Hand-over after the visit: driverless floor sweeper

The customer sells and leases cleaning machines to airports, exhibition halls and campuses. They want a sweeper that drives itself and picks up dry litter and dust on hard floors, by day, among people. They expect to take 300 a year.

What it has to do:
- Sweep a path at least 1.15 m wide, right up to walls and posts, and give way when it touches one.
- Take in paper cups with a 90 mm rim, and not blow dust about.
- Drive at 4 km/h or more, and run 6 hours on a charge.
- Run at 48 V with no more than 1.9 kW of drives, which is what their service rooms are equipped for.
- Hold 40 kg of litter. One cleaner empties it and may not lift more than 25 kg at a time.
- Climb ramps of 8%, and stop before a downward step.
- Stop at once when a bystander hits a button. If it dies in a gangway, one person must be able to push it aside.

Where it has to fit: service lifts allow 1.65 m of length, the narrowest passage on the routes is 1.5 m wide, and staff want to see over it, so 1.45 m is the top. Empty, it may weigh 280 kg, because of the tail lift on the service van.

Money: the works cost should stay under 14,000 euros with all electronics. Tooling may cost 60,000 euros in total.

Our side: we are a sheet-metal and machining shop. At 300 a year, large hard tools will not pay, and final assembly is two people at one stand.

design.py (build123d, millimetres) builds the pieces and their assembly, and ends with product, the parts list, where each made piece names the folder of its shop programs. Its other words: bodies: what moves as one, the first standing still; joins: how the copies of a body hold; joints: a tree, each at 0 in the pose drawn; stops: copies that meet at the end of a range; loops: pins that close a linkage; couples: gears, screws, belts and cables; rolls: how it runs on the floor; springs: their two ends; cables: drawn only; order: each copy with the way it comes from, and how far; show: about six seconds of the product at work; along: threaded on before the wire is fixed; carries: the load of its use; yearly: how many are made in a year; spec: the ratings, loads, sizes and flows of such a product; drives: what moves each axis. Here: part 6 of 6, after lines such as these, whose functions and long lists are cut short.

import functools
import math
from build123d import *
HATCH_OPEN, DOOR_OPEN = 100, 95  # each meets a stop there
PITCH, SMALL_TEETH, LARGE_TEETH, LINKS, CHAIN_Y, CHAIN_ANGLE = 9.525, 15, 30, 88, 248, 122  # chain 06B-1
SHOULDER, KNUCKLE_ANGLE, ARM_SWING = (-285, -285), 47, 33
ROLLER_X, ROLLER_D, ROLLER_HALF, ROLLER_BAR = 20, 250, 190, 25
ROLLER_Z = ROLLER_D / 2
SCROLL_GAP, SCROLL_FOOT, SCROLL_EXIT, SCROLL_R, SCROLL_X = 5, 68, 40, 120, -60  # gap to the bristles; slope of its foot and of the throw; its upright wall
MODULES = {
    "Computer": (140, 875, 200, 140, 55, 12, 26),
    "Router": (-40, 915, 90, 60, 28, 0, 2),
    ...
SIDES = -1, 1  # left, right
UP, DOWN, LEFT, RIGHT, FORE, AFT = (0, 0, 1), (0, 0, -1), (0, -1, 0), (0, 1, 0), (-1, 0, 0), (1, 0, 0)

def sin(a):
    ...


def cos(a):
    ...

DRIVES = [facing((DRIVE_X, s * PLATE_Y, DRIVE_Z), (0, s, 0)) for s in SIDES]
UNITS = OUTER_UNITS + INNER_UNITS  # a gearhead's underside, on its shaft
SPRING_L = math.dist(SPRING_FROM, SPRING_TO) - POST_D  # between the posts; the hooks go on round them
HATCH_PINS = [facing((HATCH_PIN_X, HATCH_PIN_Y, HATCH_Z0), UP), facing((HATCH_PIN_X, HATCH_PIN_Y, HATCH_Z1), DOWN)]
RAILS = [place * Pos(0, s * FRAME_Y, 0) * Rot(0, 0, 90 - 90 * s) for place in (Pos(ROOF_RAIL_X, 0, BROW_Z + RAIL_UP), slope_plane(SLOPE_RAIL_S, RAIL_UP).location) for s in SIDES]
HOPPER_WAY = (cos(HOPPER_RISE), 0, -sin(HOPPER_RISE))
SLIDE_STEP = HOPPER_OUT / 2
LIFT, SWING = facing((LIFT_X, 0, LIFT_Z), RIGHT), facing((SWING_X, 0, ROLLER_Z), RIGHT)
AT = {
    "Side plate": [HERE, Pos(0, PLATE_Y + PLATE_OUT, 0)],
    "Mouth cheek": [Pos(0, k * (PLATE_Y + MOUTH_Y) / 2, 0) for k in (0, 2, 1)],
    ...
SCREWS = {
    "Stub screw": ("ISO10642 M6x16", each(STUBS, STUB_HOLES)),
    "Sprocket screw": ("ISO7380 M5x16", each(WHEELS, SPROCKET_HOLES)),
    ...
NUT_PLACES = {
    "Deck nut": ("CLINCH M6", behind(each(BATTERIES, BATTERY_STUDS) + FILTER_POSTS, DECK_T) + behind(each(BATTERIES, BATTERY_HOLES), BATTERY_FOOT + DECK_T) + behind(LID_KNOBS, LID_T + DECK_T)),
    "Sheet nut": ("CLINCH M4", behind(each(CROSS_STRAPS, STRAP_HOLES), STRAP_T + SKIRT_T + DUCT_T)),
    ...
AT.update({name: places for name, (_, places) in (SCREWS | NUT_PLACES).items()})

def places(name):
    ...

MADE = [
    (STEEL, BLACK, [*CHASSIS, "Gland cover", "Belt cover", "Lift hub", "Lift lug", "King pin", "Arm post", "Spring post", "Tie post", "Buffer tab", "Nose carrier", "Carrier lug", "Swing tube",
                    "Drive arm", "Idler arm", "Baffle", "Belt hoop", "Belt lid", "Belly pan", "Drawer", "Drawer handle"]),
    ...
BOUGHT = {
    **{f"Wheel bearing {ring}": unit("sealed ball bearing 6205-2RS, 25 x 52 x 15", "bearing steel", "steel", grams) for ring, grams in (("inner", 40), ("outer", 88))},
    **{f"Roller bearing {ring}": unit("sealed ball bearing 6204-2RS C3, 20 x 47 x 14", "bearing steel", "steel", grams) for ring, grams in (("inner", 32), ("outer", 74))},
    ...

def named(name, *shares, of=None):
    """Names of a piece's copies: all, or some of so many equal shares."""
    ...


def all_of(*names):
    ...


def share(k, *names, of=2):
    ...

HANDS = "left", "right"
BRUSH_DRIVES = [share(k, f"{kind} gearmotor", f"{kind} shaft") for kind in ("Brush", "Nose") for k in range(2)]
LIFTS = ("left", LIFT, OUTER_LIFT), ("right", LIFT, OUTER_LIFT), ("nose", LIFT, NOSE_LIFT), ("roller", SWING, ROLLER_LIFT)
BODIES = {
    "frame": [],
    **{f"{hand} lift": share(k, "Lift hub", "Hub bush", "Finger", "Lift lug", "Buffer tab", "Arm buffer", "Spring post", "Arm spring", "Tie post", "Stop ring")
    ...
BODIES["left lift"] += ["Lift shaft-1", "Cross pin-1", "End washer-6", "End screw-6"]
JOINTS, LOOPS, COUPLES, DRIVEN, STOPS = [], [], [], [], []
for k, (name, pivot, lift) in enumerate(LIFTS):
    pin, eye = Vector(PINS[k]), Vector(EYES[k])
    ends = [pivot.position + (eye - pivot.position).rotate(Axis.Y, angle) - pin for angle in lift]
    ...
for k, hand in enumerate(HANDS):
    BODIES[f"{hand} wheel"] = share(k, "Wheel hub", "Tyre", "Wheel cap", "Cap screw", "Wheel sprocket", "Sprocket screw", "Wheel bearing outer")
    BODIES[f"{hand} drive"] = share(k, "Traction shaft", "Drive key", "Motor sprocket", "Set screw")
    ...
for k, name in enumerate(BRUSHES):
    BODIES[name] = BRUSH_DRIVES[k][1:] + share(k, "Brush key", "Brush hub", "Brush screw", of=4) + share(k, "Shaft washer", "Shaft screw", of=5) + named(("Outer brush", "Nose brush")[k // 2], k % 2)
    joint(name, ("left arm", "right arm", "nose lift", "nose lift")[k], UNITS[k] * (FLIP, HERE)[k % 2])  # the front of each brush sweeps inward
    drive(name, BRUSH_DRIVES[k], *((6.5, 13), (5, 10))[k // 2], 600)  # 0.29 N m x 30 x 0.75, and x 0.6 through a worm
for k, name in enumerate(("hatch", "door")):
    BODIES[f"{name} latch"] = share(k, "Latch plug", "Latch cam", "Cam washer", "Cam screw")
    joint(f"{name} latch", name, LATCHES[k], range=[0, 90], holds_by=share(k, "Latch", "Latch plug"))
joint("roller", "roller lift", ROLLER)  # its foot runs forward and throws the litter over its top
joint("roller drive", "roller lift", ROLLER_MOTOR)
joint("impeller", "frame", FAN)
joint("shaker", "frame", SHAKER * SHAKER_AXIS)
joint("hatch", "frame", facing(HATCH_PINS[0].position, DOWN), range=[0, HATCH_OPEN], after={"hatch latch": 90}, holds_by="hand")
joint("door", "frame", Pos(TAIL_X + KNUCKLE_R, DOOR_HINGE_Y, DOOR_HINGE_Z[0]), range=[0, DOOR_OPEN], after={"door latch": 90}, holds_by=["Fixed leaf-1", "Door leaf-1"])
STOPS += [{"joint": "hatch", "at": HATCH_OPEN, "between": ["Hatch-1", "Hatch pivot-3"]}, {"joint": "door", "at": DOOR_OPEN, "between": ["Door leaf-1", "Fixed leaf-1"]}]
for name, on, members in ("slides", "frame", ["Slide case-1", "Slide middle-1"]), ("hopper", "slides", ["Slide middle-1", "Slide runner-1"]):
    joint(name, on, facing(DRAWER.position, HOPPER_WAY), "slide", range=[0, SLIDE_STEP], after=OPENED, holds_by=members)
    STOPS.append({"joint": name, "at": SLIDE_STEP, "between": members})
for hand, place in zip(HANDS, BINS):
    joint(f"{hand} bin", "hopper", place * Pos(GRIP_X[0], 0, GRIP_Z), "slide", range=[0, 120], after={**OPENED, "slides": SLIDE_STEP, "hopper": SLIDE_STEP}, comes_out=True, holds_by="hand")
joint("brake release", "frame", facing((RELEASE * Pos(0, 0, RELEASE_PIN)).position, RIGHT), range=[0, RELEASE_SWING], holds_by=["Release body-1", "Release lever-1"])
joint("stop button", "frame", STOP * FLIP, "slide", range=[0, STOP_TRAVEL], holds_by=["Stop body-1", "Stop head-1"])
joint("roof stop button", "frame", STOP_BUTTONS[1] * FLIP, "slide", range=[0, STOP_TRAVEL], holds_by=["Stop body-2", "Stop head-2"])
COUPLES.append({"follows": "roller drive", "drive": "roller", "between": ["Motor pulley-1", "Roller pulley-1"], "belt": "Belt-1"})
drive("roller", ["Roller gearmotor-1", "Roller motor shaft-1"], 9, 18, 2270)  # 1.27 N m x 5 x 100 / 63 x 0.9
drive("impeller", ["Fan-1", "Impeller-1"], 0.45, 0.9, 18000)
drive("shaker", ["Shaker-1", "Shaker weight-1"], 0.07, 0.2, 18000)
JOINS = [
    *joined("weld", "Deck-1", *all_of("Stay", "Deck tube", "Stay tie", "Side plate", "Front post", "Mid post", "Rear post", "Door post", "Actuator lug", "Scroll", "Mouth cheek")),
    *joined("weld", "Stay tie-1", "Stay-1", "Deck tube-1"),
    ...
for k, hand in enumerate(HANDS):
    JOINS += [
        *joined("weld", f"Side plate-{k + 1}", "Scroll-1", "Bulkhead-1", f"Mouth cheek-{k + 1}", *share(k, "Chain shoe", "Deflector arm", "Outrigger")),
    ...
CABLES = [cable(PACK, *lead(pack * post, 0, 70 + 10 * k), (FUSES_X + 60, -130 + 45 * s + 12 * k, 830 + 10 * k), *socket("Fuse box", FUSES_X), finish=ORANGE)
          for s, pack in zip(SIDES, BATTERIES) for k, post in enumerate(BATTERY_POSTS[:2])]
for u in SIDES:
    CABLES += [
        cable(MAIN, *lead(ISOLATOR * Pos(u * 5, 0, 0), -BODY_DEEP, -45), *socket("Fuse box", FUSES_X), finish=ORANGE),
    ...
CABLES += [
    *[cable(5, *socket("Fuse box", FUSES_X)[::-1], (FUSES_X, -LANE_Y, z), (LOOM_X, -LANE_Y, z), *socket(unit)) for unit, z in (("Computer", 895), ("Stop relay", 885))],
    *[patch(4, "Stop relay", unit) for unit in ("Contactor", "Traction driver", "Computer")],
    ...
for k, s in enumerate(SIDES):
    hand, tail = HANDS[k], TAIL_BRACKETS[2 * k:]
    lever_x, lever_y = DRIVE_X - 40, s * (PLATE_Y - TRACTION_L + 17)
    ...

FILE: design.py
# ---------------------------------------------------------------- order of assembly
def put(what, way=UP, travel=60, **more):
    return [{"put": [what] if isinstance(what, str) else what, "from": [round(n, 4) for n in way], "travel": travel, **more}]


def slid(what, *path):
    return [{"put": [what] if isinstance(what, str) else what, "path": [list(move) for move in path]}]


def first(copy):
    return [{"put": [copy] if isinstance(copy, str) else copy}]


def axial(names, travel=25, local=UP):
    """Each copy comes along its own z axis, or along another of its own."""
    ways = {}
    for copy in names:
        name, k = copy.rsplit("-", 1)
        place = places(name)[int(k) - 1]
        ways.setdefault(tuple(round(n, 4) + 0 for n in (place * Pos(*local)).position - place.position), []).append(copy)
    return [step for way, together in ways.items() for step in put(together, way, travel)]


def singly(names, travel, *onward):
    """One by one, each along its own z axis, after the moves that lead there."""
    return [move for copy in names for step in axial([copy]) for move in slid(copy, [round(n * travel, 1) for n in step["from"]], *onward)]


def bench(name, *steps):
    """A group that is built aside."""
    return [{"group": name, "steps": [step for some in steps for step in some]}]


def brush_unit(k):
    """Gear motor, hub and brush, on their arm or carrier."""
    return (put(BRUSH_DRIVES[k], UNITS[k].z_axis.direction, 60) + (axial(named("Brush guard", k), 90, DOWN) if k < 2 else [])
            + axial(share(k, "Gearhead screw", of=4), 90) + axial(named("Brush key", k), 10) + axial(named("Brush hub", k), 80, DOWN)
            + axial(named("Shaft washer", k), 50) + axial(named("Shaft screw", k), 50)
            + axial(named(("Outer brush", "Nose brush")[k // 2], k % 2), 60, DOWN) + axial(share(k, "Brush screw", of=4), 110))


OUT = LEFT, RIGHT
ORDER = (first("Side plate-1") + bench("scroll", first("Scroll-1"), axial(share(0, "Sheet nut"))) + put("@scroll", RIGHT)
         + bench("bulkhead", first("Bulkhead-1"), axial(all_of("Pan nut"))) + put("@bulkhead", RIGHT) + put("Side plate-2", RIGHT)
         + put("Castor plate-1", DOWN) + put(all_of("Mouth cheek"), UP, 180) + axial(all_of("Chain shoe")) + put(all_of("Deflector arm"), DOWN)
         + bench("deck", first("Deck-1"), axial(all_of("Deck nut"))) + put("@deck") + put(all_of("Actuator lug"), DOWN, 420) + put(all_of("Door post"), AFT) + put("Tail tube-1"))
for k in range(2):
    for names in (["Outrigger"], ["Front post", "Mid post", "Rear post"], ["Slope tube"], ["Low rail", "Mid rail", "Rear rail", "Top rail"]):
        ORDER += put(share(k, *names), OUT[k], 100)
ORDER += (put(all_of("Cross tube"), UP, 420) + put(["Mast-1", "Stay-1", "Deck tube-1"]) + put(["Mast head-1", "Stay head-1", "Stay tie-1"]) + put("Hatch lug-1", LEFT) + put("Service panel-1", UP, 200)
          + axial(all_of("Panel rivet nut", "Rivet nut"), 12) + axial(all_of("Deck grommet", "Hopper sensor", "Hood socket") + named("Gland", 0, 1), 40)
          + singly(all_of("Plate bush"), 15, (0, 0, -140)) + singly(["Gland nut-1"], 20, (0, -150, 0)) + singly(["Gland nut-2"], 20, (0, 150, 0)) + axial(share(0, "Sensor nut"), 35) + axial(all_of("Cable clip")) + axial(all_of("Clip screw"))
          + slid("Hopper seal-1", (0, 0, -15), (520, 0, 0)) + slid("Lip seal-1", (0, 0, -12), (520, 0, 0))
          + put(all_of("Roof collar", "Front collar")) + put(["Roof lidar-1", "Front lidar-1"]) + axial(all_of("Roof lidar screw", "Front lidar screw"), 40))
ORDER += ([step for k in range(2) for step in bench(f"{HANDS[k]} housing", first(named("Bearing housing", k)), put(share(k, "Roller bearing inner", "Roller bearing outer"), OUT[1 - k], 20))]
          + bench("roller unit", first("Swing tube-1"), put("Drive arm-1", RIGHT), put("Idler arm-1", LEFT), put("Belt hoop-1", RIGHT), put("Baffle-1", UP, 180), axial(share(1, "Sheet nut")),
                  slid(["Roller gearmotor-1", "Roller motor shaft-1"], (0, -30, 0), (100, 0, 0)), axial(share(2, "Motor washer", of=3), 30), axial(share(2, "Motor screw", of=3), 30),
                  put("Roller shaft-1", RIGHT, 430), put("@left housing", LEFT, 40), put("@right housing", RIGHT, 50), axial(all_of("Housing screw"), 30),
                  slid(["Pulley key-1", "Motor key-1"], (5, 0, 0), (0, 30, 0)), put(["Roller pulley-1", "Motor pulley-1"], RIGHT, 30), [{"put": ["Belt-1"], "in_place": "wound"}],  # closed at a link
                  axial(["End washer-5", "Shaft washer-5"]), axial(["End screw-5", "Shaft screw-5"]), put(all_of("Case spacer"), RIGHT, 30), put("Belt lid-1", RIGHT, 30), axial(all_of("Case screw"), 35),
                  put("Rear skirt-1", DOWN, 40), put("Cross strap-2", DOWN, 40), axial(share(1, "Strap screw", of=3)))
          + put("@roller unit", DOWN, 260) + put(named("Shim", 4, 5), DOWN, 140)
          + bench("swing shaft", first("Swing shaft-1"), put("Swing lever-2", LEFT), put("Swing lever-1", LEFT))
          + put("@swing shaft", LEFT, 580, turn={"at": list(SWING.position), "axis": list(RIGHT), "angle": -90})
          + axial(named("Cross pin", 1, 2), 140) + put("Belly pan-1", DOWN, 110) + axial(all_of("Pan screw"), 110)
          + axial(["Litter flap-1"], 200) + axial(["Cross strap-1"], 200) + axial(share(0, "Strap screw", of=3), 200)
          + bench("gland cover", first("Gland cover-1"), axial(named("Gland", 2, 3)), axial(named("Gland nut", 2, 3)))
          + slid("@gland cover", (0, -12, 0), (-58, 0, 3), (0, -110, 0)) + put("Belt cover-1", RIGHT, 20) + axial(all_of("Bay screw"), 12))
for k, hand in enumerate(HANDS):
    s, out = SIDES[k], OUT[k]
    ORDER += (put(named("Side skirt", k), DOWN, 70) + put(named("Side strap", k), DOWN, 70) + axial(named("Strap screw", 4 + k, of=6), 100)
              + put(named("Deflector", k), DOWN, 80) + put(named("Deflector strap", k), DOWN, 80) + axial(share(k, "Deflector screw"), 12)
              + slid(share(k, "Traction gearmotor", "Traction shaft"), (0, -s * 46, 0), (-60, 0, 0), (0, 0, -30), (-260, 0, 0))
              + axial(share(k, "Motor washer", of=3), 100) + axial(share(k, "Motor screw", of=3), 100)
              + axial(named("Drive key", k), 10) + put(named("Motor sprocket", k), out, 100) + axial(named("Set screw", k), 12)
              + put(named("Stub axle", k), out, 100) + axial(share(k, "Stub screw"), 100)
              + bench(f"{hand} wheel", first(named("Wheel hub", k)), [{"put": named("Tyre", k), "in_place": "poured"}],  # pressed and cured on the hub
                      put(share(2 * k, "Wheel bearing inner", "Wheel bearing outer", of=4), OUT[1 - k], 25), put(named("Bearing spacer", k), out, 50),
                      put(share(2 * k + 1, "Wheel bearing inner", "Wheel bearing outer", of=4), out, 30), put(named("Wheel sprocket", k), OUT[1 - k], 15), axial(share(k, "Sprocket screw")))
              + put(f"@{hand} wheel", out, 100) + put(named("Circlip", k), out, 30) + put(named("Wheel cap", k), out, 30) + axial(share(k, "Cap screw"))
              + [{"put": named("Chain", k), "in_place": "wound"}]  # led round both sprockets and closed with its link
              + axial(share(k, "Guard post"), 12) + put(named("Chain guard", k), out, 100, turn={"at": list(DRIVES[k].position), "axis": list(RIGHT), "angle": CHAIN_ANGLE - 180})
              + axial(share(k, "Guard screw"), 12)
              + put(share(k, "Castor top", "Castor fork", "Castor wheel"), DOWN, 140) + axial(share(k, "Castor screw"), 140))
ORDER += (bench("nose carrier", first("Nose carrier-1"), axial(all_of("Carrier lug")), axial(all_of("Carrier bush")), brush_unit(2), brush_unit(3)) + put("@nose carrier", DOWN, 340)
          + put(named("Shim", 2, 3), DOWN, 180))
for k, hand in enumerate(HANDS):
    shoulder, elbow = ([f"{name}-{2 * k + n}" for name in ("King pin", "End washer", "End screw", "Tie pin")] for n in (1, 2))
    shaft = [put("Lift shaft-1", LEFT, 570), axial(["Cross pin-1"], 40)] if k == 0 else []
    ORDER += (bench(f"{hand} lift", first(named("Finger", k)), put(shoulder[:1] + share(k, "Lift hub", "Buffer tab", "Spring post", "Tie post"), DOWN), put(share(k, "Lift lug")),
                    axial(share(k, "Hub bush", "Arm buffer"), 15), put(named("Stop ring", k), DOWN), *shaft)
              + put(named("Shim", k), OUT[k], 120) + put(f"@{hand} lift", OUT[k], (620, 150)[k])
              + bench(f"{hand} knuckle", first(named("Knuckle", k)), axial(share(k, "Knuckle bush")))
              + put(f"@{hand} knuckle", DOWN, 50) + axial(shoulder[1:2]) + axial(shoulder[2:3])
              + bench(f"{hand} arm", first(named("Arm plate", k)), put(elbow[:1] + named("Tie", k)), put(named("Arm post", k), DOWN), axial(elbow[3:]), brush_unit(k))
              + slid(f"@{hand} arm", (0, 0, -50), (0, SIDES[k] * 150, 0)) + axial(elbow[1:2] + shoulder[3:]) + axial(elbow[2:3]) + put(named("Arm spring", k), DOWN, 200))
ORDER += axial(["End washer-6"], 60) + axial(["End screw-6"], 60)
under_deck = (-60, 0, 0), (0, 0, -25), (-240, 0, 0)
for k, (name, pivot, _) in enumerate(LIFTS):
    pins, nuts = named("Actuator pin", k, k + len(LIFTS)), named("Pin nut", k, k + len(LIFTS))
    ORDER += (slid(share(k, "Actuator", "Actuator rod", of=len(LIFTS)), *([(130, 0, 0), (0, 0, -430)] if pivot is SWING else [(0, 0, -24), (-235, 0, 0)]))
              + (axial(pins, 41) + axial(nuts, 9.7) if pivot is SWING else singly(pins, 41, *under_deck) + singly(nuts, 9.7, *under_deck)))
# The roller's shells are turned edgewise, taken off the shaft and the housings, led along the scroll and lifted out through the deck.
ALONG, OFF = (Vector(cos(a), 0, sin(a)) for a in (SCROLL_EXIT, SCROLL_EXIT + 90))
for copy, pivot, angle, moves in ("Lower roller half-1", 0, 180 - SCROLL_EXIT, [OFF * 13, OFF * 17 + ALONG * 12, ALONG * 84]), ("Upper roller half-1", -56, -30, [ALONG * 80]):
    ORDER += [{"put": [copy], "turn": {"at": [ROLLER_X + pivot, 0, ROLLER_Z], "axis": list(RIGHT), "angle": angle}, "path": [*([round(n, 1) for n in move] for move in moves), [0, 0, 420]]}]
ORDER += (axial(all_of("Roller bolt"), 400) + bench("roller lid", first("Roller lid-1"), put("Lid guide-1", DOWN)) + put("@roller lid", UP, 200) + axial(named("Star knob", 2, 3, 4, 5))
          + put(all_of("Slide case", "Slide middle", "Slide runner"), HOPPER_WAY, 560) + axial(all_of("Slide screw"), 30)
          + [step for k, hand in enumerate(HANDS) for step in bench(f"{hand} bin", first(named("Hopper tub", k)), put(named("Left hopper side", k), LEFT), put(share(k, "Hopper handle"), RIGHT, 220),
                                                                    put(named("Right hopper side", k), RIGHT))]
          + bench("hopper", first("Drawer-1"), put(all_of("Drawer handle", "Hopper buffer"), HOPPER_WAY), put("@left bin", UP, 100), put("@right bin", UP, 300))
          + put("@hopper", HOPPER_WAY, 650) + axial(all_of("Drawer screw"), 40)
          + slid("Filter gasket-1", (0, 0, 5), (500, 0, 0)) + axial(all_of("Filter post", "Cable duct"), 60) + axial(all_of("Holding stud"))
          + bench("filter", first("Filter-1"), put("Filter gasket-2")) + slid("@filter", (0, 0, 12), (500, 0, 0))
          + bench("filter lid", first("Filter cover-1"), put(["Fan-1", "Impeller-1"]), axial(all_of("Fan screw"), 110), axial(["Gland-5"]), axial(["Gland nut-5"], 110),
                  bench("shaker", first("Shaker frame-1"), put(all_of("Shaker stud"), DOWN), put(["Shaker-1", "Shaker weight-1"]), axial(all_of("Shaker nut"), 50)), put("@shaker", DOWN))
          + put("@filter lid", AFT, 520) + axial(named("Star knob", 0, 1))
          + bench("tray", first("Tray-1"), axial(all_of(*MODULES, "Board standoff"), 80), axial(all_of("Unit screw"), 80), axial(["Brush board-1"], 80), axial(all_of("Board screw"), 80))
          + slid("@tray", (-100, 0, 0), (0, 0, 750)) + axial(all_of("Tray screw"), 80) + put(all_of("Battery"), AFT, 520) + axial(all_of("Battery screw"))
          + axial(all_of("Isolator", "Charge socket", "Reset button"), 130) + axial(named("Ring nut", 0, 1, 2), 50) + axial(all_of("Ledge standoff"))
          + bench("nose", first("Nose-1"), put(all_of("Camera stud"), FORE), axial(all_of("Nose nut"), 10), slid("Slot liner-1", (300, 0, 0)), put("Nose shelf-1", UP, 220),
                  put(["Low scanner-1", "Nose camera-1"], AFT, 280), axial(all_of("Sonar", "Head lamp", "Cliff sensor", "Shelf grommet"), 60),
                  axial(all_of("Slot screw", "Camera nut") + share(1, "Sensor nut") + ["Stem nut-1"], 50))
          + put("@nose", FORE, 300) + [step for k, s in enumerate(SIDES) for step in singly(share(k, "Nose screw"), 35, (0, s * 100, 0))])
for k, hand in enumerate(HANDS):
    corner, pod_name = f"{hand.title()} corner-1", f"{hand.title()} pod-1"
    ORDER += (bench(f"{hand} corner", first(corner), axial(named("Amber lamp", k)), axial(named("Stem nut", 3 + k), 50))
              + put(f"@{hand} corner", (cos(45), SIDES[k] * sin(45), 0), 100) + axial(share(k, "Corner screw"))
              + bench(f"{hand} pod", first(pod_name), axial(named("Pod camera", k)), axial(named("Stem nut", 5 + k), 10)))
ORDER += (put(all_of("Tail bracket", "Post sleeve"), AFT) + axial(all_of("Bracket screw"), 40) + put(all_of("Tail scanner"), DOWN, 30) + axial(all_of("Scanner screw"))
          + put(["Release body-1", "Release lever-1"], AFT) + axial(named("Ring nut", 3), 40)
          + bench("door", first("Rear door-1"), put(all_of("Fixed leaf", "Door leaf"), AFT), axial(all_of("Door screw")), axial(all_of("Door nut")), put(share(1, "Latch", "Latch plug"), AFT), axial(["Latch nut-2"], 40))
          + put("@door", AFT, 200) + axial(all_of("Hinge screw"))
          + bench("hatch", first("Hatch-1"), put("Cable sleeve-1", LEFT), put("@left pod", LEFT), axial(share(0, "Pod screw")), put(share(0, "Latch", "Latch plug"), LEFT), axial(["Latch nut-1"], 40)))
for k, hand in enumerate(HANDS):
    s = SIDES[k]
    ORDER += (bench(f"{hand} panel", first(f"{hand.title()} panel-1"), axial(share(k, "Bezel nut")), put(named("Arm bezel", k), OUT[k]), axial(share(k, "Bezel screw")), *([put("Cable sleeve-2", RIGHT), put("@right pod", RIGHT), axial(share(1, "Pod screw"))] if k else []))
              + slid(f"@{hand} panel", (0, s * 15, 0), (150, 0, 0), (0, s * 400, 0)) + axial(share(k, "Panel screw")))
ORDER += (axial(["Hatch washer-1"]) + put("@hatch", LEFT, turn={"at": list(HATCH_PINS[0].position), "axis": list(DOWN), "angle": 90})  # pivots and cams are reached from the open top
          + singly(all_of("Hatch pivot"), 20, (0, 22, 0), (-25, 0, 0), (0, 0, 400)))
for name in "Latch cam", "Cam washer", "Cam screw":
    ORDER += slid(f"{name}-1", (0, 40, 0), (0, 0, 300)) + slid(f"{name}-2", (-40, 0, 0), (0, 0, 300))
ORDER += (bench("hood", first("Hood-1"), axial(["Display-1"], 200, DOWN), axial(["Window-1", "Lidar plate-1"], 60), axial(["Antenna-1", "Port sensor-1"] + all_of("Ledge grommet")), put(all_of("Stop body", "Stop head")),
                axial(["Stem nut-2", "Stem nut-3", "Ring nut-5", "Ring nut-6"], 50), put(all_of("Stop contacts", "Ledge collar"), DOWN),
                *[bench(f"rail {k + 1}", first(named("Hood rail", k)), axial(share(k % 2, ("Ball stud", "Hood buffer")[k // 2]), 25, (DOWN, UP)[k // 2]), axial(share(k, "Rail nut", of=4)))
                  + slid(f"@rail {k + 1}", (0, -SIDES[k % 2] * 40, 0), (0, 0, -600)) for k in range(len(RAILS))], put("Light strip-1", DOWN))
          + put("@hood", UP, 900) + axial(all_of("Ledge washer")) + axial(all_of("Ledge screw")))  # the hood is last on and first off: two screws and a pull

SWEEP = {"left outer brush": 900, "right outer brush": 900, "left nose brush": 900, "right nose brush": 900, "roller": 2160, "impeller": 3600}
product = {
    "name": "Driverless floor sweeper",
    "yearly": 300,
    "pieces": {
        **{name: {"folder": name.lower().replace(" ", "_"), "material": material, "finish": finish} for material, finish, names in MADE for name in names},
        **BOUGHT,
        **{name: {"bought": standard, "finish": "blackened steel"} for name, (standard, _) in SCREWS.items()},
        **{name: {"bought": standard} for name, (standard, _) in NUT_PLACES.items()},
    },
    "bodies": BODIES,
    "joins": JOINS,
    "joints": JOINTS,
    "loops": LOOPS,
    "couples": COUPLES,
    "drives": DRIVEN,
    "stops": STOPS,
    "springs": [{"copy": f"Arm spring-{k + 1}", "from": [f"{HANDS[k]} lift", list(place.position)], "to": [f"{HANDS[k]} arm", list((place * Pos(0, 0, SPRING_L)).position)]} for k, place in enumerate(AT["Arm spring"])],
    "rolls": {"along": list(FORE), "wheels": [[f"{hand} {wheel}", f"{tread}-{k + 1}"] for wheel, tread in (("wheel", "Tyre"), ("castor wheel", "Castor wheel")) for k, hand in enumerate(HANDS)]},
    "cables": CABLES,
    "order": ORDER,
    "show": [
        {"move": {f"{name} lift": lift[1] for name, _, lift in LIFTS}, "seconds": 0.8},
        {"light": True, "seconds": 0.3},
        {"move": {f"{name} lift": 0 for name, *_ in LIFTS}, "seconds": 0.8},
        {"move": {"roll": 700, **SWEEP}, "seconds": 2.5, "steady": True},
        {"move": {"left knuckle": ARM_SWING, "right knuckle": ARM_SWING, "shaker": 1800, "door latch": 90}, "seconds": 0.5},
        {"move": {"left knuckle": 0, "right knuckle": 0, "door": DOOR_OPEN}, "seconds": 0.7},
        {"move": {"slides": SLIDE_STEP, "hopper": SLIDE_STEP}, "seconds": 0.8},
    ],
    "carries": [{"on": all_of("Hopper tub"), "newtons": 400}],
    "spec": {"grams": 230000, "volts": 48, "watts": 1900, "run_hours": 6},
}
